We are a regional electricity network operator, and our line inspectors fly camera quadcopters from vans.
We invite tenders for the bare frame of a 900 mm quadcopter; we fit the motors, electronics, battery and camera ourselves.

1. Four rotors, 900 mm apart on both diagonals. Our propellers are 22 inch and need at least 50 mm between tips.
2. Our motors are up to 60 mm across, with four M3 or M4 screws at 90° on circles from 44 to 56 mm. A 25 mm boss reaches 5 mm below the mounting face. Each motor's leads, a 25 mm bundle, must run protected to the body.
3. Take-off mass is 10 kg, including 3.3 kg of payload. Each motor mounting must bear twice its share of the lift, and 5 N m of twist about the line from body to motor.
4. It must survive a level 3 g touchdown with the whole load on one side.
5. The bare frame weighs no more than 2.0 kg.
6. Assembled, it fits a van bay of 900 x 900 x 450 mm high.
7. The body holds our electronics, 120 x 70 x 40 mm, reached from above without disturbing the motors' alignment.
8. Battery and camera are strapped under the body with 30 mm webbing. The space below it must be at least 300 mm high, and 330 mm wide at the ground.
9. Depot crews must be able to replace any damaged limb and set the motors level and square again, with at most four kinds of hand tool. Spares must fit without rework.
10. Used outdoors from -10 to 40 °C, with some drizzle.
11. We order 200 a year. The price aim is EUR 600 each, with all tooling carried by the first year's order.
12. Bidders should have general machining, sheet cutting, moulding, printing and assembly in house or on call, and suppliers of metals, plastics, composites, castings and standard hardware.

---

**What the loads come to**

At 10 kg, twice a rotor's share is 2 x 10 x 9.81 / 4 = 49 N. The touchdown is 3 x 10 x 9.81 = 294 N on one side. A 2.0 kg frame and 3.3 kg of payload leave 4.7 kg for drives, battery and electronics, so the mass limit matters as much as strength.

**A square X that need not fold**

On a square the rotors stand 636 mm apart, and 22 inch propellers (559 mm) leave 77 mm between tips. A rectangle of 700 x 566 mm has the same diagonal but leaves 7 mm, so it is out. With its motor plates the square measures 778 mm each way and fits the van bay. Folding arms would add four hinges, with their mass and play, for room that nobody needs.

**Carbon from flat sheet and straight tube**

The plates and tubes come to 0.61 litre. In aluminium at the same sizes they would weigh 0.61 x (2.7 - 1.55) = 0.70 kg more, and the frame would be near 2.5 kg. Carbon and epoxy it is: 3K twill sheet, rated at 500 MPa in bending, and rolled tube of 70 GPa.

A moulded one-piece hub would save screws. But a mould at, say, EUR 20,000 puts EUR 100 on each of the first 200 frames. Routed sheet and sawn tube need only fixtures.

Phenolic laminate cuts the same way, but is far less stiff and strong. The ratings hold for carbon alone, and a phenolic frame must not be flown. So the parts list names the carbon sheet and tube with their plies.

**Arms that are gripped**

Each arm is a 36 x 34 mm tube, 422 mm long. With 302.5 mm from its outer root clamp to the rotor, 49 N bends it by 49 x 302.5³ / (3 x 70,000 x 16,850) = 0.38 mm. A 30 x 28 mm tube would bend 0.67 mm and save only about 50 g over four arms, so I keep the larger one. At the pin holes the net stress is about 17 MPa, and a few times that at the holes' edges.

Bolting through the tube would load its 1 mm wall at two points and fix the motor's position for good. Instead, split aluminium clamps squeeze the tube. At the tip nothing is drilled, so a mount can slide and turn until the motors are level and square. A stainless M3 screw at 0.6 N m, with rough threads, pulls about 0.6 / (0.3 x 0.003) = 670 N. With a friction of 0.1, two clamps hold 2 x 2 x 0.1 x 1,340 N x 18 mm = 9.6 N m, against 5 needed. A 0.4 mm gap between the halves limits the squeeze.

At the root, two clamps 46 mm apart react the lift with 322 and 371 N. Spring pins locate the arm there, so a spare goes back to the same place.

**A motor seat above the tube**

A 2 mm plate, 134 x 70 mm, bridges two clamps 123 mm apart. Its 30 mm hole clears the motor's boss, and from the plate's upper face it is 8 mm down to the tube, against the boss's 5 mm. Slots take screws on circles of 44 to 56 mm. At mid-length the hole and side slots leave 33 mm of width, which sees 24.5 N x 45.9 mm / 22 mm³ = 51 MPa.

**A hub that opens from above**

The same clamps space the two centre plates 48 mm apart. The top plate has a cross-shaped hatch, 139 mm long and 78 mm wide each way, which passes the 120 x 70 mm electronics. A separate cover sits over it on four posts. With sides drawn in to 56.5 mm from the middle it would leave 13 mm open at each of the cross's four ends, so it measures 151 mm each way and overlaps the hatch by at least 6 mm all round. It has no slots, and its chevrons are painted, as cut ones would let drizzle in. Taking out its four screws leaves the arm clamps tight, so the alignment stays.

**Two splayed legs**

Upright struts must stand within the hub. With a flange of 25 mm radius inside the 117.5 mm edge, their skids would be only 140 mm apart inside the foam. Splayed by 22° from sockets 79 mm off centre, they leave 370 mm. Two struts a side would spare the bottom plate, but add sockets, joints and tubes in the camera's view. I take one. The cover's chevrons point along the skids, so the legs stand left and right. Fore and aft, one would cross the camera's forward view.

The price is bending. At the socket's mouth the strut carries 294 N x 103 mm = 30 N m, or 97 MPa in its 21.9 x 20 mm section. The plate takes 294 x 128.5 mm = 38 N m. I estimate 300 MPa at the nearest clamp's corner, still to be tested. At 2 mm thickness that would be 2.25 times as much, beyond 500 MPa, so the bottom plate is 3 mm thick and the top one 2 mm.

The strut is pinched and cross-screwed in its socket, so that a leg comes off whole. Below, strut and skid are bonded into an aluminium tee. Screws clock them while the epoxy cures, and back up the bond. Foam sleeves on the skids soften the landing and keep the tee 6 mm off the floor.

**Making 200 sets**

Plates are routed from cured sheet, so every cut is square through the sheet and inner corners are round. Tubes are sawn and drilled in jigs. Sockets and tees are turned from 6061 bar and then milled, which costs less at 400 a year than casting tools would. One clamp half, milled from flat bar, serves at root and tip: 32 per frame, 6,400 a year. The aluminium is anodised, which also keeps bare aluminium off the carbon.

**Bought parts and leads**

Screws and lock nuts are ISO types in M3, all of stainless steel, as blackened screws would be the first to rust. Posts, spring pins and press nuts are catalogue items.

The cap screws are A2-70, which yields at 450 MPa. At 1 N m a socket screw could see 1 / (0.2 x 0.003) / 5.03 = 331 MPa besides its twist, so it gets 0.8 N m, for 265 MPa. With rough threads that still pulls 890 N. The touchdown asks 294 x 103.5 / 45 = 676 N, even if the inner screw takes it alone.

Motor leads run through the arms, whose bores leave 32 mm between pin ends and have broken edges. From the motor to the arm's end they would be bare, so four braided sleeves, each 200 mm long and about 4 g, come in the box with releasable ties, which a depot opens by hand. Each covers one bundle from the motor into the arm, and is tied down to the motor plate, clear of the propeller. In the hub they must part round a post that stands 18 mm in front of each arm's end. Battery and camera straps use 40 mm slots in the bottom plate.

**Assembly and repair**

Press the nuts into the bottom plate and screw on posts and sockets. Lay in the pinned lower clamps, arms and upper clamps, then the top plate, and tighten sixteen screws crosswise. Slide each loose mount on until its plate is flush with the arm's end, which sets the diagonal. Lay the frame upside down with the motor plates on four equal blocks, and tighten. Add the bonded legs and the cover.

Motor screws go in while a mount is off its arm, because on nearly all the bolt circles the tube blocks a straight key. The depot then levels the mounts again, on blocks that straddle the motors. A leg comes off with two screws. An arm costs more work: the cover and all sixteen hub screws must come out.

**Check against the needs**

1. Rotors: met, 900 mm and 77 mm between tips.
2. Motors: met, with 3 mm to spare under the boss. Leads: met, by the braided sleeves where they loop from the motor into the arm's end, and by the arms from there to the body.
3. Flight load and twist: met by calculation for arms and clamps, and for the motor plates under lift. The twist of the motor plates and the flex of the hub plates are to be tested.
4. Touchdown: to be tested. The bottom plate is the weak spot. A hard landing on the end of one skid is outside the need, and I do not claim it.
5. Mass: met, about 1.80 kg: 0.95 of carbon, 0.35 of clamps and 0.50 for the rest, lead sleeves included. That leaves 10 - 3.3 - 1.8 = 4.9 kg for drives, battery and electronics.
6. Van bay: met, 778 x 778 x 399 mm.
7. Electronics: met, 139 x 78 mm through the hatch and 50 mm high under the cover.
8. Space below: met, 338 mm high and 370 mm wide at the ground. Straps: met, as the 40 mm slots take 30 mm webbing. The legs stand left and right, out of the camera's forward view.
9. Repair: met on tools, with two hex drivers and a nut driver, plus a third hex driver if the motors have M4 cap screws: four kinds at most. The fit of spares is to be tested on the first lot.
10. Weather: to be tested, with a spray on a whole frame. The screws and nuts are stainless, and the closed cover keeps falling drizzle out of the hatch. But the hub's sides are open, and wind can still blow drizzle in there. The top plate's slots outside the cover let it in too. If the spray reaches the electronics, these openings must be closed. Use from -10 to 40 °C isn't shown yet: the bonds and the clamps' grip are to be tested at both ends.
11. Price: not costed. Stock sheet and tube, the single clamp shape and the absence of moulds serve it. Before release, parts, work and fixtures have to be costed over 200 frames, against EUR 600 each.
12. Shops and suppliers: not shown. The frame needs sheet cutting, machining, anodising and assembly, and the tender has to name who does each, who is on call for moulding and printing, and who supplies metals, plastics, composites, castings and standard hardware.

I will release no frame until the open tests are passed.

design.py (build123d, millimetres) builds the pieces and their assembly, and ends with product, the parts list, where each made piece names the folder of its shop programs. Its other words: bodies: what moves as one, the first standing still; joins: how the copies of a body hold; joints: a tree, each at 0 in the pose drawn; holds_by: the pair that keeps a setting, or hand, or load; stops: copies that meet at the end of a range; order: each copy with the way it comes from, and how far; show: about six seconds of the product at work; comes_out: pulls right out; carries: the load of its use; yearly: how many are made in a year; spec: the ratings, loads, sizes and flows of such a product; turn: leaves its place by turning; tools: tool points with their payload.

FILE: design.py
"""Bare 900 mm carbon fibre quadcopter frame: hub, four arms with motor mounts, two T legs."""

import math

from build123d import *


# ---- Layout
REACH = 450                          # centre to rotor axis
ARM_ANGLES = (45, 135, 225, 315)
LEG_ANGLES = (0, 180)
ROOT_CLAMPS = (101.5, 147.5)         # from the centre, along an arm
TIP_CLAMP_PITCH = 123
SPLAY = 22                           # strut from upright
LEG_ROOT = 79                        # centre to where a strut's axis meets the bottom plate

# ---- Fasteners and fits
M3, M3_PITCH, M3_CLEAR = 3, 0.5, 3.4
M3_CLOSE = 3.2                       # ISO 273 fine, where a screw pins a tube
CLAMP_SCREW_L, SOCKET_SCREW_L, COVER_SCREW_L = 55, 8, 8
POST_SCREW_L = 10
PINCH_SCREW_L, SKID_SCREW_L, STRUT_SCREW_L = 12, 35, 30
NUT_H, NUT_METAL_H = 4, 2.4
LEAD_IN = 0.5                        # chamfer of every seat that takes a tube, except the skid's
PRESS_NUT_HOLE = 4.2                 # for the broaching nut KFS2-M3
PRESS_NUT_D, PRESS_NUT_H, PRESS_NUT_SHANK_L = 5.56, 1.5, 1.5
PRESS_NUT_SHANK_D = 4.28             # its knurl is 4.68 across and cuts its own splines
PIN_D, PIN_CLEAR = 2, 2.3            # spring pins ISO 8752 locate root clamps and arms
PIN_WALL, PIN_TAPER, PIN_SLOT = 0.4, 0.45, 0.24
LOWER_PIN_L, UPPER_PIN_L = 10, 8
PIN_OUT = 2                          # out of a clamp's seat, through the arm's wall
POST_D, POST_EDGE = 6, 0.3           # round standoffs under the cover's screws
POST_HOLE, POST_TAP_DEPTH = 6.2, 10  # they pass through the top plate and locate it

# ---- Tubes: the carbon stock is ground outside to +-0.05
ARM_D = 36
ARM_START = 95                       # from the centre
ARM_BORE, LEG_TUBE_BORE = 34, 20
TUBE_CHAMFER = 0.3
LEG_BORE = 22                        # H7, in socket and tee
LEG_D = LEG_BORE - 0.1               # slides into the socket, and leaves a bond line in the tee
STRUT_L, SKID_L = 320, 510
FOAM_D, FOAM_L = 45, 195
FOAM_BORE = LEG_BORE - 1             # stretched over the skid

# ---- Clamp half
CLAMP_W, CLAMP_T, CLAMP_H = 53, 6, 48        # across, along the tube, and high as a pair
CLAMP_GAP = 0.4                      # the screws squeeze the tube, but the halves meet before they crush it
CLAMP_SCREW_PITCH = 46
CLAMP_CORNER_R = 2

# ---- Centre plates: one side of the outline, from its middle to the arm
PLATE_T = 2                          # top plate, cover and motor plates
BOTTOM_T = 3                         # the bottom plate takes the legs' bending
HUB_SIDE = [(26.5, 117.5), (32, 111.5), (38, 111.5), (86.5, 128.5)]
EDGE_R = 2                           # corners of outlines
SLOT_W, TIE_SLOT_L = 3.5, 16
TIE_SLOT_AT = (54, 108)
TAB_SLOT_AT, TAB_SLOT_L = (17, 112.5), 9
HATCH, HATCH_ARM, HATCH_CORNER_R, HATCH_LUG_R = 139, 78, 4, 10
HATCH_SCREW_PITCH = 104
ACCESSORY_HOLES = [(-91, 9.5), (-91, -9.5), (-97, 0), (97, 0)]   # for the buyer's fittings
ARM_WINDOW = [(114, 22), (137, 14)]  # along the arm, half width
WINDOW_R = 3
LEAD_SLOT, LEAD_SLOT_Y = (56, 14), 18
SIDE_WINDOW, SIDE_WINDOW_X = (15, 46), 54.5
STRAP_SLOT_L, STRAP_SLOT_X, STRAP_SLOT_YS = 40, 70, (31, 39)
SPARE_HOLE_AT = (20, 99)             # beside each leg

# ---- Hatch cover
COVER_SIDE = [(47, 75.5)]            # at least 6 past the hatch all round

# ---- Motor plate
MOTOR_PLATE_L, MOTOR_PLATE_W, MOTOR_PLATE_R = 134, 70, 3
MOTOR_HOLE_D = 30
MOTOR_PCD = (44, 56)                 # bolt circles of an outrunner's cross mount, M3 or M4
MOTOR_SLOT_W, MOTOR_SLOT_ANGLES = 4.2, (0, 45, 135, 180, 225, 315)
END_SLOT_X, END_SLOT_PITCH, END_SLOT_COUNT = 44.5, 11.3, 5
SIDE_SLOT_Y = 25.5

# ---- Leg socket: depths along the strut, below the point where its axis meets the plate
SOCKET_D, SOCKET_L = 26, 68
SOCKET_SHOULDER, SHOULDER_BORE = 10, 20
SOCKET_SPOT_DEPTH = 0.5              # seats of the cross screw that clocks and keeps the strut
FLANGE_D, FLANGE_DEPTH, FLANGE_FLATS = 50, 13, 38
FLANGE_PCD = 40                      # four screws
SCALLOP_D, SCALLOP_AT = 26, 26       # two, in the flange's thick side
TAP_DRILL, TAP_DEPTH, TAP_DRILL_DEPTH = 2.5, 7, 8.5
LUG_W, LUG_H, LUG_OUT, LUG_R = 13, 8, 18.5, 2
PINCH_OUT, PINCH_SPOT_D = 14.2, 6    # close to the strut, so that the lugs hardly bend
SLIT_W = 1.5
SLIT_SAW_D, SLIT_SAW_OUT, SLIT_SAW_UP = 32, 24, 16   # the slit runs out in the arc of its saw

# ---- Skid tee: heights along the strut, above the skid's axis
TEE_BOTTOM, TEE_BOTTOM_R = -13, 4
TEE_STEPS = [(30, 14), (27, 33), (25, 40)]       # diameter, top; each ends in a 45 degree shoulder
TEE_SHOULDER = 13
TEE_SCREW_ZS = (0, 25)
SPOT_D, TEE_SPOT_DEPTHS = 9, (0.7, 1)            # room for a nut driver

# ---- Worked out
SIN, COS = math.sin(math.radians(SPLAY)), math.cos(math.radians(SPLAY))
LEG_L = SOCKET_SHOULDER + STRUT_L + TEE_SHOULDER
BOTTOM_Z = FOAM_D / 2 + LEG_L * COS
ARM_Z = BOTTOM_Z + BOTTOM_T + CLAMP_H / 2
TOP_Z = ARM_Z + CLAMP_H / 2
POST_L = CLAMP_H + PLATE_T
ARM_L = REACH + MOTOR_PLATE_L / 2 - ARM_START    # flush with the motor plate's end, which sets the diagonal
TIP_CLAMPS = (REACH - TIP_CLAMP_PITCH / 2, REACH + TIP_CLAMP_PITCH / 2)
HUB_CORNER = sum(HUB_SIDE[-1]) / math.sqrt(2)
MOUNT_TRAVEL = REACH - MOTOR_PLATE_L / 2 - HUB_CORNER
PINCH_Z = -SOCKET_L + LUG_H / 2
TEE_SEATS = [d / 2 - depth for (d, _), depth in zip(TEE_STEPS, TEE_SPOT_DEPTHS)]
STRUT_HOLE_IN = TEE_SCREW_ZS[1] - TEE_SHOULDER   # from either end
CROSS_Z, CROSS_SEAT = -SOCKET_SHOULDER - STRUT_HOLE_IN, SOCKET_D / 2 - SOCKET_SPOT_DEPTH
ARM_HOLES = [(r - ARM_START, 90) for r in ROOT_CLAMPS]       # cross holes: height, angle from Y
STRUT_HOLES = [(STRUT_HOLE_IN, 0), (STRUT_L - STRUT_HOLE_IN, 90)]
SKID_HOLES = [(SKID_L / 2, 0)]
FLANGE_FACE = Plane.XY.rotated((SPLAY, 0, 0))    # the bottom plate, seen from the socket
UP = (Align.CENTER, Align.CENTER, Align.MIN)
DOWN = (Align.CENTER, Align.CENTER, Align.MAX)


def turned(points, angles):
    """The points repeated about the centre."""
    return [tuple(Vector(p).rotate(Axis.Z, a))[:2] for a in angles for p in points]


def mirrored(x, y):
    """A point in all four quarters."""
    return [(x, y), (-x, y), (-x, -y), (x, -y)]


def four_sided(side):
    """The corners of an outline whose four sides are alike and symmetric."""
    return turned(side[::-1] + [(-x, y) for x, y in side], (0, 90, 180, 270))


ROOT_SCREWS = turned([(r, s * CLAMP_SCREW_PITCH / 2) for r in ROOT_CLAMPS for s in (-1, 1)], ARM_ANGLES)
ROOT_PINS = turned([(r, 0) for r in ROOT_CLAMPS], ARM_ANGLES)
TIP_SCREWS = mirrored(TIP_CLAMP_PITCH / 2, CLAMP_SCREW_PITCH / 2)
HATCH_SCREWS = mirrored(HATCH_SCREW_PITCH / 2, HATCH_SCREW_PITCH / 2)
FLANGE_SCREWS = turned([(FLANGE_PCD / 2, 0)], (0, 90, 180, 270))
SOCKET_SCREWS = turned([(x, y - LEG_ROOT) for x, y in FLANGE_SCREWS], LEG_ANGLES)


def hub_outline():
    """Both centre plates: a square with a cut corner at each arm, hollow sides and tie slots."""
    with BuildSketch() as sketch:
        Polygon(*four_sided(HUB_SIDE), align=None)
        fillet(sketch.vertices(), EDGE_R)
        with PolarLocations(0, 4):
            with Locations(*mirrored(*TIE_SLOT_AT)[:2]):
                SlotOverall(TIE_SLOT_L, SLOT_W, mode=Mode.SUBTRACT)
    return sketch.sketch


def make_top_plate():
    with BuildPart() as plate:
        extrude(hub_outline(), PLATE_T)
        with BuildSketch() as hatch:  # its four lugs lie round the posts, under the cover
            Rectangle(HATCH, HATCH_ARM)
            Rectangle(HATCH_ARM, HATCH)
            fillet(hatch.vertices().sort_by_distance((0, 0, 0))[:4], HATCH_LUG_R)
            fillet(hatch.vertices().sort_by_distance((0, 0, 0))[-8:], HATCH_CORNER_R)
            with Locations(*mirrored(*TAB_SLOT_AT)):
                SlotOverall(TAB_SLOT_L, SLOT_W)
        extrude(amount=PLATE_T, mode=Mode.SUBTRACT)
        with Locations(*ROOT_SCREWS, *ACCESSORY_HOLES):
            Hole(M3_CLEAR / 2)
        with Locations(*HATCH_SCREWS):
            Hole(POST_HOLE / 2)
    return plate.part


def make_bottom_plate():
    with BuildPart() as plate:
        extrude(hub_outline(), BOTTOM_T)
        with BuildSketch() as windows:  # one under each arm, between its clamps
            with PolarLocations(0, len(ARM_ANGLES), ARM_ANGLES[0]):
                Polygon(*[(r, -s) for r, s in ARM_WINDOW], *ARM_WINDOW[::-1], align=None)
            with GridLocations(2 * SIDE_WINDOW_X, 0, 2, 1):
                Rectangle(*SIDE_WINDOW)
            fillet(windows.vertices(), WINDOW_R)
            with GridLocations(0, 2 * LEAD_SLOT_Y, 1, 2):
                SlotOverall(*LEAD_SLOT)
            with Locations(*[p for y in STRAP_SLOT_YS for p in mirrored(STRAP_SLOT_X, y)]):
                SlotOverall(STRAP_SLOT_L, SLOT_W)
            with PolarLocations(TIE_SLOT_AT[1], 4):
                SlotOverall(TIE_SLOT_L, SLOT_W, rotation=90)
        extrude(amount=BOTTOM_T, mode=Mode.SUBTRACT)
        with Locations(*SOCKET_SCREWS, *HATCH_SCREWS, *mirrored(*SPARE_HOLE_AT)):
            Hole(M3_CLEAR / 2)
        with Locations(*ROOT_SCREWS):
            Hole(PRESS_NUT_HOLE / 2)
        with Locations(*ROOT_PINS):
            Hole(PIN_CLEAR / 2)
    return plate.part


def make_hatch_cover():
    """Closed against drizzle; its two chevrons are painted on, and point along the skids."""
    with BuildPart() as cover:
        with BuildSketch() as sketch:
            Polygon(*four_sided(COVER_SIDE), align=None)
            fillet(sketch.vertices(), EDGE_R)
        extrude(amount=PLATE_T)
        with Locations(*HATCH_SCREWS):
            Hole(M3_CLEAR / 2)
    return cover.part


def make_motor_plate():
    with BuildPart() as plate:
        with BuildSketch():
            RectangleRounded(MOTOR_PLATE_L, MOTOR_PLATE_W, MOTOR_PLATE_R)
            Circle(MOTOR_HOLE_D / 2, mode=Mode.SUBTRACT)
            with Locations(*[Rot(0, 0, a) * Pos(sum(MOTOR_PCD) / 4, 0) for a in MOTOR_SLOT_ANGLES]):
                SlotCenterToCenter((MOTOR_PCD[1] - MOTOR_PCD[0]) / 2, MOTOR_SLOT_W, mode=Mode.SUBTRACT)
            with GridLocations(2 * END_SLOT_X, END_SLOT_PITCH, 2, END_SLOT_COUNT):
                SlotOverall(TIE_SLOT_L, SLOT_W, mode=Mode.SUBTRACT)
            with GridLocations(0, 2 * SIDE_SLOT_Y, 1, 2):
                SlotOverall(TIE_SLOT_L, SLOT_W, mode=Mode.SUBTRACT)
        extrude(amount=PLATE_T)
        with Locations(*TIP_SCREWS):
            Hole(M3_CLEAR / 2)
    return plate.part


def make_clamp_half():
    """The lower half of a pair, about the tube's axis (X); the upper one is the same, turned over."""
    with BuildPart() as half:
        with BuildSketch(Plane.XY.offset(-CLAMP_H / 2)):
            RectangleRounded(CLAMP_T, CLAMP_W, CLAMP_CORNER_R)
        extrude(amount=(CLAMP_H - CLAMP_GAP) / 2)
        with Locations(Plane.YZ):
            Hole(ARM_D / 2)
        chamfer(half.edges().filter_by(GeomType.CIRCLE).filter_by(lambda e: e.radius > CLAMP_CORNER_R + 1), LEAD_IN)
        with GridLocations(0, CLAMP_SCREW_PITCH, 1, 2):
            Hole(M3_CLEAR / 2)
        Hole(PIN_D / 2)  # takes a pin at the arm's root, and stays empty at its tip
    return half.part


def tube(outside, bore, length, edge=0, holes=(), hole_d=M3_CLOSE, bore_edge=0):
    """A length of tube from z = 0, with cross holes through both walls."""
    with BuildPart() as piece:
        with BuildSketch():
            Circle(outside / 2)
            Circle(bore / 2, mode=Mode.SUBTRACT)
        extrude(amount=length)
        if edge:
            chamfer(piece.edges().filter_by(GeomType.CIRCLE).group_by(SortBy.RADIUS)[-1], edge)
        if bore_edge:
            chamfer(piece.edges().filter_by(GeomType.CIRCLE).group_by(SortBy.RADIUS)[0], bore_edge)
        for z, angle in holes:
            with Locations(Pos(0, 0, z) * Rot(0, 0, angle) * Rot(90, 0, 0)):
                Hole(hole_d / 2)
    return piece.part


def make_arm_tube():
    """The motor's leads run through it, so the bore's edges are broken too."""
    return tube(ARM_D, ARM_BORE, ARM_L, TUBE_CHAMFER, ARM_HOLES, PIN_CLEAR, bore_edge=TUBE_CHAMFER)


def make_leg_strut():
    return tube(LEG_D, LEG_TUBE_BORE, STRUT_L, TUBE_CHAMFER, STRUT_HOLES)


def make_skid_tube():
    return tube(LEG_D, LEG_TUBE_BORE, SKID_L, TUBE_CHAMFER, SKID_HOLES)


def make_foam_sleeve():
    return tube(FOAM_D, FOAM_BORE, FOAM_L)


def lug_outline():
    """The socket's mouth with its pinch lugs, which point outward (-Y)."""
    with BuildSketch() as sketch:
        Circle(SOCKET_D / 2)
        Rectangle(LUG_W, LUG_OUT, align=(Align.CENTER, Align.MAX))
        fillet(sketch.vertices().filter_by(lambda v: abs(abs(v.X) - LUG_W / 2) < 1e-6), LUG_R)
    return sketch.sketch


def make_leg_socket():
    """About the strut's axis (Z), with the origin on the flange's face."""
    with BuildPart() as socket:
        with Locations((0, 0, -FLANGE_DEPTH)):
            Cylinder(FLANGE_D / 2, FLANGE_D / 2, align=UP)
        split(bisect_by=FLANGE_FACE, keep=Keep.BOTTOM)
        with BuildSketch(FLANGE_FACE):  # four flats leave a corner for each screw
            Rectangle(FLANGE_FLATS, FLANGE_FLATS, rotation=45)
            with Locations(*turned([(SCALLOP_AT, 0)], (45, 135))):
                Circle(SCALLOP_D / 2, mode=Mode.SUBTRACT)
        extrude(amount=FLANGE_D, both=True, mode=Mode.INTERSECT)
        with Locations((0, 0, -FLANGE_DEPTH)):
            Cylinder(SOCKET_D / 2, SOCKET_L - FLANGE_DEPTH, align=DOWN)
        with BuildSketch(Plane.XY.offset(-SOCKET_L)):
            add(lug_outline())
        extrude(amount=LUG_H)
        with Locations(Pos(0, 0, -SOCKET_L) * Rot(180, 0, 0)):
            CounterBoreHole(SHOULDER_BORE / 2, LEG_BORE / 2, SOCKET_L - SOCKET_SHOULDER)
        mouth = socket.edges().filter_by(GeomType.CIRCLE).group_by(Axis.Z)[0]
        chamfer(mouth.filter_by(lambda e: abs(e.radius - LEG_BORE / 2) < 1e-6), LEAD_IN)
        with BuildSketch(Plane.YZ):
            with Locations((-SLIT_SAW_OUT, -SOCKET_L)):
                SlotCenterToCenter(2 * SLIT_SAW_UP, SLIT_SAW_D, rotation=90)
        extrude(amount=SLIT_W / 2, both=True, mode=Mode.SUBTRACT)
        with Locations(Pos(LUG_W / 2, -PINCH_OUT, PINCH_Z) * Rot(0, 90, 0)):  # clear in one lug, tapped in the other
            CounterBoreHole(M3 / 2, M3_CLEAR / 2, LUG_W / 2, LUG_W)
            Cylinder(PINCH_SPOT_D / 2, LUG_R, align=UP, mode=Mode.SUBTRACT)  # seat of the head
        with Locations(Pos(0, 0, CROSS_Z) * Rot(0, 90, 0)):  # the cross screw, close under the flange
            Hole(M3_CLOSE / 2)
        with Locations(*[Pos(0, 0, CROSS_Z) * Rot(0, a, 0) * Pos(0, 0, CROSS_SEAT) for a in (90, -90)]):
            Cylinder(SPOT_D / 2, 2 * SOCKET_SPOT_DEPTH, align=UP, mode=Mode.SUBTRACT)
        for x, y in FLANGE_SCREWS:  # tapped M3; the outer one goes through
            with Locations(FLANGE_FACE.location * Pos(x, y)):
                Hole(M3 / 2, TAP_DEPTH)
                Hole(TAP_DRILL / 2, TAP_DRILL_DEPTH)
    return socket.part


def tee_outline():
    """Half the tee's outside as (radius, height), from its foot to its mouth."""
    points = [(TEE_STEPS[0][0] / 2, TEE_BOTTOM)]
    above = [d for d, _ in TEE_STEPS[1:]] + [TEE_STEPS[-1][0] - 2 * LEAD_IN]
    for (d, top), inner in zip(TEE_STEPS, above):
        points += [(d / 2, top - (d - inner) / 2), (inner / 2, top)]
    return points


def make_skid_tee():
    """The strut stands in it along Z, and the skid passes through along X; both are bonded, and clocked by a screw."""
    top = TEE_STEPS[-1][1]
    with BuildPart() as tee:
        with BuildSketch(Plane.XZ) as section:
            Polygon((0, TEE_BOTTOM), *tee_outline(), (LEG_BORE / 2 + LEAD_IN, top), (LEG_BORE / 2, top - LEAD_IN),
                    (LEG_BORE / 2, TEE_SHOULDER), (SHOULDER_BORE / 2, TEE_SHOULDER), (SHOULDER_BORE / 2, 0), (0, 0), align=None)
            fillet(section.vertices().group_by(Axis.Y)[0].sort_by(Axis.X)[-1], TEE_BOTTOM_R)
        revolve(axis=Axis.Z)
        with Locations(Plane.YZ):
            Hole(LEG_BORE / 2)
        for z, seat in zip(TEE_SCREW_ZS, TEE_SEATS):
            with Locations(Pos(0, 0, z) * Rot(90, 0, 0)):
                Hole(M3_CLOSE / 2)
            with Locations(*[Pos(0, 0, z) * Rot(a, 0, 0) * Pos(0, 0, seat) for a in (90, -90)]):  # seats of head and nut
                Cylinder(SPOT_D / 2, 2 * max(TEE_SPOT_DEPTHS), align=UP, mode=Mode.SUBTRACT)
    return tee.part


# ---- Bought parts
def cap_screw(length):
    """ISO 4762 M3."""
    with BuildPart() as screw:
        Cylinder(5.5 / 2, 3, align=UP)
        chamfer(screw.edges().sort_by(Axis.Z)[-1], 0.3)
        Cylinder(M3 / 2, length, align=DOWN)
        with BuildSketch(Plane.XY.offset(3)):
            RegularPolygon(2.5 / 2, 6, major_radius=False)
        extrude(amount=-1.6, mode=Mode.SUBTRACT)
    return screw.part


def button_screw(length):
    """ISO 7380 M3."""
    with BuildPart() as screw:
        with BuildSketch(Plane.XZ):
            with BuildLine():
                Polyline((1.3, 1.65), (0, 1.65), (0, -length), (M3 / 2, -length), (M3 / 2, 0), (2.85, 0), (2.85, 0.3))
                RadiusArc((2.85, 0.3), (1.3, 1.65), -3)
            make_face()
        revolve(axis=Axis.Z)
        with BuildSketch(Plane.XY.offset(1.65)):
            RegularPolygon(2 / 2, 6, major_radius=False)
        extrude(amount=-1.1, mode=Mode.SUBTRACT)
    return screw.part


def make_hub_screw():
    return cap_screw(CLAMP_SCREW_L)


def make_mount_screw():
    return cap_screw(CLAMP_SCREW_L)


def make_socket_screw():
    return cap_screw(SOCKET_SCREW_L)


def make_cover_screw():
    return cap_screw(COVER_SCREW_L)


def make_post_screw():
    return button_screw(POST_SCREW_L)


def make_pinch_screw():
    return button_screw(PINCH_SCREW_L)


def make_skid_screw():
    return button_screw(SKID_SCREW_L)


def make_strut_screw():
    return button_screw(STRUT_SCREW_L)


def make_lock_nut():
    """ISO 10511 M3, with a nylon insert."""
    with BuildPart() as nut:
        with BuildSketch():
            RegularPolygon(5.5 / 2, 6, major_radius=False)
        extrude(amount=NUT_METAL_H)
        Cylinder(5.2 / 2, NUT_H, align=UP)
        fillet(nut.edges().sort_by(Axis.Z)[-1], 0.4)
        Hole(M3 / 2)
    return nut.part


def make_press_nut():
    """Broaching nut M3, for laminates; the screw draws its shoulder against the plate."""
    with BuildPart() as nut:
        Cylinder(PRESS_NUT_D / 2, PRESS_NUT_H, align=UP)
        Cylinder(PRESS_NUT_SHANK_D / 2, PRESS_NUT_SHANK_L, align=DOWN)
        Hole(M3 / 2)
    return nut.part


def make_hub_post():
    """Round aluminium standoff, tapped M3 at both ends."""
    with BuildPart() as post:
        Cylinder(POST_D / 2, POST_L, align=UP)
        chamfer(post.edges().filter_by(GeomType.CIRCLE), POST_EDGE)
        with Locations(Pos(0, 0, POST_L), Rot(180, 0, 0)):
            Hole(M3 / 2, POST_TAP_DEPTH)
    return post.part


def spring_pin(length):
    """ISO 8752, as it sits in its hole, from z = 0 down."""
    with BuildPart() as pin:
        Cylinder(PIN_D / 2, length, align=DOWN)
        chamfer(pin.edges().filter_by(GeomType.CIRCLE), PIN_TAPER, PIN_WALL / 2)
        Hole(PIN_D / 2 - PIN_WALL)
        with Locations((0, -PIN_D / 2)):
            Box(PIN_SLOT, PIN_D, length, align=DOWN, mode=Mode.SUBTRACT)
    return pin.part


def make_lower_pin():
    """Stands out of a lower clamp half both ways: into the bottom plate and into the arm."""
    return spring_pin(LOWER_PIN_L)


def make_upper_pin():
    """Flush with an upper clamp half's top; it goes into the arm."""
    return spring_pin(UPPER_PIN_L)


# ---- Places
FLIP = Rot(180, 0, 0)
ALONG_X = Rot(0, 90, 0)
ARMS = [Pos(0, 0, ARM_Z) * Rot(0, 0, a) for a in ARM_ANGLES]
MOUNTS = [arm * Pos(REACH, 0, 0) for arm in ARMS]
ROOT_PAIRS = [arm * Pos(r, 0, 0) for arm in ARMS for r in ROOT_CLAMPS]
TIP_PAIRS = [arm * Pos(r, 0, 0) for arm in ARMS for r in TIP_CLAMPS]
LEGS = [Rot(0, 0, a) * Pos(0, -LEG_ROOT, BOTTOM_Z) * Rot(-SPLAY, 0, 0) for a in LEG_ANGLES]
TEES = [leg * Pos(0, 0, -LEG_L) for leg in LEGS]

if __name__ == "__main__":
    clamp_half, arm_tube, motor_plate = make_clamp_half(), make_arm_tube(), make_motor_plate()
    hub_screw, mount_screw, lock_nut, press_nut = make_hub_screw(), make_mount_screw(), make_lock_nut(), make_press_nut()
    socket_screw, cover_screw, skid_screw, strut_screw = make_socket_screw(), make_cover_screw(), make_skid_screw(), make_strut_screw()
    leg_socket, leg_strut, pinch_screw = make_leg_socket(), make_leg_strut(), make_pinch_screw()
    skid_tee, skid_tube, foam_sleeve = make_skid_tee(), make_skid_tube(), make_foam_sleeve()
    hub_post, post_screw, lower_pin, upper_pin = make_hub_post(), make_post_screw(), make_lower_pin(), make_upper_pin()
    tee_seats = [(tee * Pos(0, 0, z), seat) for tee in TEES for z, seat in zip(TEE_SCREW_ZS, TEE_SEATS)]
    assembly = Compound(children=[
        Pos(0, 0, BOTTOM_Z) * make_bottom_plate(),  # Bottom plate-1
        Pos(0, 0, TOP_Z) * make_top_plate(),  # Top plate-1
        Pos(0, 0, TOP_Z + PLATE_T) * make_hatch_cover(),  # Hatch cover-1
        *[arm * Pos(ARM_START, 0, 0) * ALONG_X * arm_tube for arm in ARMS],  # Arm tube
        *[mount * Pos(0, 0, CLAMP_H / 2) * motor_plate for mount in MOUNTS],  # Motor plate
        *[pair * clamp_half for pair in ROOT_PAIRS + TIP_PAIRS],  # Clamp half
        *[pair * FLIP * clamp_half for pair in ROOT_PAIRS + TIP_PAIRS],  # Clamp half
        *[pair * Pos(0, 0, PIN_OUT - ARM_D / 2) * lower_pin for pair in ROOT_PAIRS],  # Lower pin
        *[pair * FLIP * Pos(0, 0, PIN_OUT - ARM_D / 2) * upper_pin for pair in ROOT_PAIRS],  # Upper pin
        *[Pos(x, y, BOTTOM_Z + BOTTOM_T) * hub_post for x, y in HATCH_SCREWS],  # Hub post
        *[Pos(x, y, BOTTOM_Z) * FLIP * post_screw for x, y in HATCH_SCREWS],  # Post screw
        *[Pos(x, y, TOP_Z + PLATE_T) * hub_screw for x, y in ROOT_SCREWS],  # Hub screw
        *[mount * Pos(x, y, CLAMP_H / 2 + PLATE_T) * mount_screw for mount in MOUNTS for x, y in TIP_SCREWS],  # Mount screw
        *[mount * Pos(x, y, -CLAMP_H / 2) * FLIP * lock_nut for mount in MOUNTS for x, y in TIP_SCREWS],  # Lock nut
        *[Pos(x, y, BOTTOM_Z) * FLIP * press_nut for x, y in ROOT_SCREWS],  # Press nut
        *[Pos(x, y, BOTTOM_Z + BOTTOM_T) * socket_screw for x, y in SOCKET_SCREWS],  # Socket screw
        *[Pos(x, y, TOP_Z + 2 * PLATE_T) * cover_screw for x, y in HATCH_SCREWS],  # Cover screw
        *[leg * leg_socket for leg in LEGS],  # Leg socket
        *[leg * Pos(LUG_W / 2, -PINCH_OUT, PINCH_Z) * ALONG_X * pinch_screw for leg in LEGS],  # Pinch screw
        *[tee * Pos(0, 0, TEE_SHOULDER) * leg_strut for tee in TEES],  # Leg strut
        *[tee * skid_tee for tee in TEES],  # Skid tee
        *[tee * Pos(-SKID_L / 2, 0, 0) * ALONG_X * skid_tube for tee in TEES],  # Skid tube
        *[tee * Pos(x, 0, 0) * ALONG_X * foam_sleeve for tee in TEES for x in (-SKID_L / 2, SKID_L / 2 - FOAM_L)],  # Foam sleeve
        *[at * Rot(90, 0, 0) * Pos(0, 0, seat) * skid_screw for at, seat in tee_seats[0::2]],  # Skid screw
        *[at * Rot(90, 0, 0) * Pos(0, 0, seat) * strut_screw for at, seat in tee_seats[1::2]],  # Strut screw
        *[at * Rot(-90, 0, 0) * Pos(0, 0, seat) * lock_nut for at, seat in tee_seats],  # Lock nut
        *[leg * Pos(CROSS_SEAT, 0, CROSS_Z) * Rot(0, 90, 0) * strut_screw for leg in LEGS],  # Strut screw
        *[leg * Pos(-CROSS_SEAT, 0, CROSS_Z) * Rot(0, -90, 0) * lock_nut for leg in LEGS],  # Lock nut
    ])


# ---- Product
def copies(piece, first, count=1):
    return [f"{piece}-{n}" for n in range(first, first + count)]


def way(place, x=0, y=0, z=0):
    """A direction of that place, in the product's frame."""
    return [round(v, 6) for v in (place * Pos(x, y, z)).position - place.position]


def put(names, side, travel):
    return {"put": names, "from": side, "travel": travel}


def mount_parts(k):
    """Of motor mount k, from 0: lower halves, upper halves, plate, screws, nuts."""
    return [copies("Clamp half", 9 + 2 * k, 2), copies("Clamp half", 25 + 2 * k, 2), copies("Motor plate", 1 + k),
            copies("Mount screw", 1 + 4 * k, 4), copies("Lock nut", 1 + 4 * k, 4)]


def pinned_steps(pairs):
    """Each root clamp half gets its pin aside, and is then set down on it."""
    return [step for half, pin in pairs for step in (
        {"group": f"pinned {half}", "steps": [{"put": [half]}, put([pin], ABOVE, 30)]}, put([f"@pinned {half}"], ABOVE, 60))]


def mount_steps(k):
    """A mount is put together loosely and slid on, flush with its arm's end. With the frame upside down and the four
    motor plates on equal blocks, the nuts are then tightened to 0.6 N m above their running torque"""
    lower, upper, plate, screws, nuts = mount_parts(k)
    steps = [{"put": plate}, put(screws, ABOVE, 60), put(upper, BELOW, 60), put(lower, BELOW, 40), put(nuts, BELOW, 15)]
    return [{"group": f"mount {k + 1}", "steps": steps}, put([f"@mount {k + 1}"], way(ARMS[k], x=1), 150)]


def leg_steps(k):
    """Skid and strut are bonded into the tee with two-part epoxy, on scuffed seats; the screws clock them while it cures.
    The leg is pushed into its socket, cross-screwed and pinched (0.8 N m). Lock nuts: 0.4 N m above their running torque."""
    leg = LEGS[k]
    steps = [{"put": copies("Skid tee", 1 + k)},
             put(copies("Skid tube", 1 + k), way(leg, x=1), 290),
             put(copies("Leg strut", 1 + k), way(leg, z=1), 40),
             put(copies("Skid screw", 1 + k) + copies("Strut screw", 1 + k), way(leg, y=-1), 45),
             put(copies("Lock nut", 17 + 2 * k, 2), way(leg, y=1), 15),
             put(copies("Foam sleeve", 1 + 2 * k), way(leg, x=-1), 210),
             put(copies("Foam sleeve", 2 + 2 * k), way(leg, x=1), 210)]
    return [{"group": f"leg {k + 1}", "steps": steps}, put([f"@leg {k + 1}"], way(leg, z=-1), 70),
            put(copies("Strut screw", 3 + k), way(leg, x=1), 45), put(copies("Lock nut", 21 + k), way(leg, x=-1), 15),
            put(copies("Pinch screw", 1 + k), way(leg, x=1), 25)]


ABOVE, BELOW = [0, 0, 1], [0, 0, -1]
CARBON_SHEET = "carbon fibre and epoxy laminate, 3K twill, 0/90 and 45 deg plies"        # E 50 GPa, 500 MPa in bending
CARBON_TUBE = "carbon fibre and epoxy laminate, rolled, 0 and 90 deg plies under twill"  # E 70 GPa along it
MATT, GLOSS = "#48484a plastic", "#141416 plastic"   # bare carbon twill in matt or glossy epoxy
ALUMINIUM, ANODISED = "aluminium 6061-T6", "black anodised"
SPRING_PIN = {"material": "stainless spring steel 301", "finish": "stainless steel", "flexible": True}
FRAME_GRAMS = 1800                   # with the lead sleeves
PAYLOAD_KG, TAKE_OFF_KG, G = 3.3, 10, 9.81
LANDING_G = 3                        # a firm touchdown on one skid, an estimate
CLAMP_TORQUE = 5                     # N m that a mount must hold about its arm, an estimate
ARM_NUMBERS = range(len(ARMS))
LOWER_PINNED = list(zip(copies("Clamp half", 1, 8), copies("Lower pin", 1, 8)))
UPPER_PINNED = list(zip(copies("Clamp half", 17, 8), copies("Upper pin", 1, 8)))

product = {
    "name": "900 mm carbon fibre quadcopter frame",
    "yearly": 200,
    "pieces": {
        "Top plate": {"folder": "top_plate", "material": CARBON_SHEET, "finish": MATT},
        "Bottom plate": {"folder": "bottom_plate", "material": CARBON_SHEET, "finish": MATT},
        "Hatch cover": {"folder": "hatch_cover", "material": CARBON_SHEET, "finish": MATT},
        "Motor plate": {"folder": "motor_plate", "material": CARBON_SHEET, "finish": MATT},
        "Arm tube": {"folder": "arm_tube", "material": CARBON_TUBE, "finish": MATT},
        "Clamp half": {"folder": "clamp_half", "material": ALUMINIUM, "finish": ANODISED},
        "Leg socket": {"folder": "leg_socket", "material": ALUMINIUM, "finish": ANODISED},
        "Leg strut": {"folder": "leg_strut", "material": CARBON_TUBE, "finish": GLOSS},
        "Skid tee": {"folder": "skid_tee", "material": ALUMINIUM, "finish": ANODISED},
        "Skid tube": {"folder": "skid_tube", "material": CARBON_TUBE, "finish": GLOSS},
        "Foam sleeve": {"folder": "foam_sleeve", "material": "foam", "finish": "#4e4f51 rubber"},  # closed-cell NBR foam
        # Every screw that has no lock nut gets liquid threadlocker, which takes none of its torque.
        "Hub screw": {"bought": f"ISO4762 M3x{CLAMP_SCREW_L}", "finish": "stainless steel"},
        "Mount screw": {"bought": f"ISO4762 M3x{CLAMP_SCREW_L}", "finish": "stainless steel"},
        "Socket screw": {"bought": f"ISO4762 M3x{SOCKET_SCREW_L}", "finish": "stainless steel"},
        "Cover screw": {"bought": f"ISO4762 M3x{COVER_SCREW_L}", "finish": "stainless steel"},
        "Post screw": {"bought": f"ISO7380 M3x{POST_SCREW_L}", "finish": "stainless steel"},
        "Pinch screw": {"bought": f"ISO7380 M3x{PINCH_SCREW_L}", "finish": "stainless steel"},
        "Skid screw": {"bought": f"ISO7380 M3x{SKID_SCREW_L}", "finish": "stainless steel"},
        "Strut screw": {"bought": f"ISO7380 M3x{STRUT_SCREW_L}", "finish": "stainless steel"},
        "Lock nut": {"bought": "ISO10511 M3", "finish": "stainless steel"},
        "Press nut": {"bought": "knurled broaching nut KFS2-M3", "finish": "stainless steel", "material": "stainless steel 303", "grams": 0.3,
                      "threads": [{"male": False, "d": M3, "pitch": M3_PITCH, "from": [0, 0, -PRESS_NUT_SHANK_L], "to": [0, 0, PRESS_NUT_H]}]},
        "Hub post": {"bought": f"aluminium round spacer M3 x {POST_L}, threaded, outside {POST_D}", "finish": "red anodised", "material": ALUMINIUM, "grams": 3.4,
                     "threads": [{"male": False, "d": M3, "pitch": M3_PITCH, "from": [0, 0, a], "to": [0, 0, b]}
                                 for a, b in ((0, POST_TAP_DEPTH), (POST_L, POST_L - POST_TAP_DEPTH))]},
        "Lower pin": {"bought": f"slotted spring pin ISO 8752 {PIN_D} x {LOWER_PIN_L}", "grams": 0.15, **SPRING_PIN},
        "Upper pin": {"bought": f"slotted spring pin ISO 8752 {PIN_D} x {UPPER_PIN_L}", "grams": 0.12, **SPRING_PIN},
    },
    "bodies": {"frame": ["Bottom plate-1"], **{f"mount {k + 1}": sum(mount_parts(k), []) for k in ARM_NUMBERS}},
    "joins": [
        *[[f"Leg socket-{n}", f"Leg strut-{n}", "clamp"] for n in (1, 2)],
        *[[f"Foam sleeve-{1 + n}", f"Skid tube-{1 + n // 2}", "press"] for n in range(4)],
        *[[f"Skid tee-{n}", f"{piece}-{n}", "glue"] for piece in ("Leg strut", "Skid tube") for n in (1, 2)],  # epoxy
        *[[nut, "Bottom plate-1", "press"] for nut in copies("Press nut", 1, 16)],
        *[[pin, half, "press"] for half, pin in LOWER_PINNED + UPPER_PINNED],
        *[[f"Clamp half-{2 + 2 * k}", f"Arm tube-{1 + k}", "clamp"] for k in ARM_NUMBERS],
    ],
    # Nothing is driven: the frame is sold without motors, wiring or boards. With its screws eased a mount turns and
    # slides on its arm, which sets the rotor's axis upright and the diagonal; its two clamps then hold it.
    "joints": [{"name": f"mount {k + 1}", "type": "turn-slide", "on": "frame", "moves": f"mount {k + 1}",
                "at": list(MOUNTS[k].position), "axis": way(ARMS[k], x=1),
                "range": {"slide": [-MOUNT_TRAVEL, MOTOR_PLATE_L], "turn": [-180, 180]}, "comes_out": True,
                "holds_by": [f"Clamp half-{9 + 2 * k}", f"Arm tube-{1 + k}"]}  # all four halves squeeze the tube
               for k in ARM_NUMBERS],
    "stops": [{"joint": f"mount {k + 1}.slide", "at": -MOUNT_TRAVEL, "between": [f"Motor plate-{k + 1}", "Top plate-1"]} for k in ARM_NUMBERS],
    "order": [
        {"put": ["Bottom plate-1"]},
        put(copies("Press nut", 1, 16), BELOW, 10),
        put(copies("Hub post", 1, 4), ABOVE, 20),
        put(copies("Post screw", 1, 4), BELOW, 20),
        put(copies("Leg socket", 1, 2), BELOW, 20),
        put(copies("Socket screw", 1, 8), ABOVE, 20),  # 0.8 N m
        *pinned_steps(LOWER_PINNED),  # from here the hub lies upright on blocks, with a rest under each arm's tip
        put(copies("Arm tube", 1, 4), ABOVE, 60),
        *pinned_steps(UPPER_PINNED),
        put(["Top plate-1"], ABOVE, 20),
        put(copies("Hub screw", 1, 16), ABOVE, 60),  # crosswise, to 0.6 N m
        *[step for k in ARM_NUMBERS for step in mount_steps(k)],
        *[step for k in range(len(LEGS)) for step in leg_steps(k)],
        put(["Hatch cover-1"], ABOVE, 20),
        put(copies("Cover screw", 1, 4), ABOVE, 15),
    ],
    "show": [
        {"move": {f"mount {k + 1}.turn": 180 for k in ARM_NUMBERS}, "seconds": 1.5},
        {"move": {f"mount {k + 1}.turn": 0 for k in ARM_NUMBERS}, "seconds": 1.5},
        {"move": {f"mount {k + 1}.slide": -200 for k in ARM_NUMBERS}, "seconds": 1.5},
        {"move": {f"mount {k + 1}.slide": 0 for k in ARM_NUMBERS}, "seconds": 1.5},
    ],
    "tools": [{"on": "Bottom plate-1", "at": [0, 0, BOTTOM_Z], "payload_kg": PAYLOAD_KG}],
    "carries": [{"on": ["Bottom plate-1"], "newtons": (TAKE_OFF_KG - FRAME_GRAMS / 1000) * G}],
    "spec": {"grams": FRAME_GRAMS,
             "loads": [{"on": "Skid tube-1", "newtons": LANDING_G * TAKE_OFF_KG * G, "way": ABOVE},
                       *[{"on": f"Motor plate-{k + 1}", "newtons": 2 * TAKE_OFF_KG * G / len(ARMS), "way": ABOVE} for k in ARM_NUMBERS],
                       *[{"joint": f"mount {k + 1}.turn", "newton_metres": CLAMP_TORQUE} for k in ARM_NUMBERS]]},
}
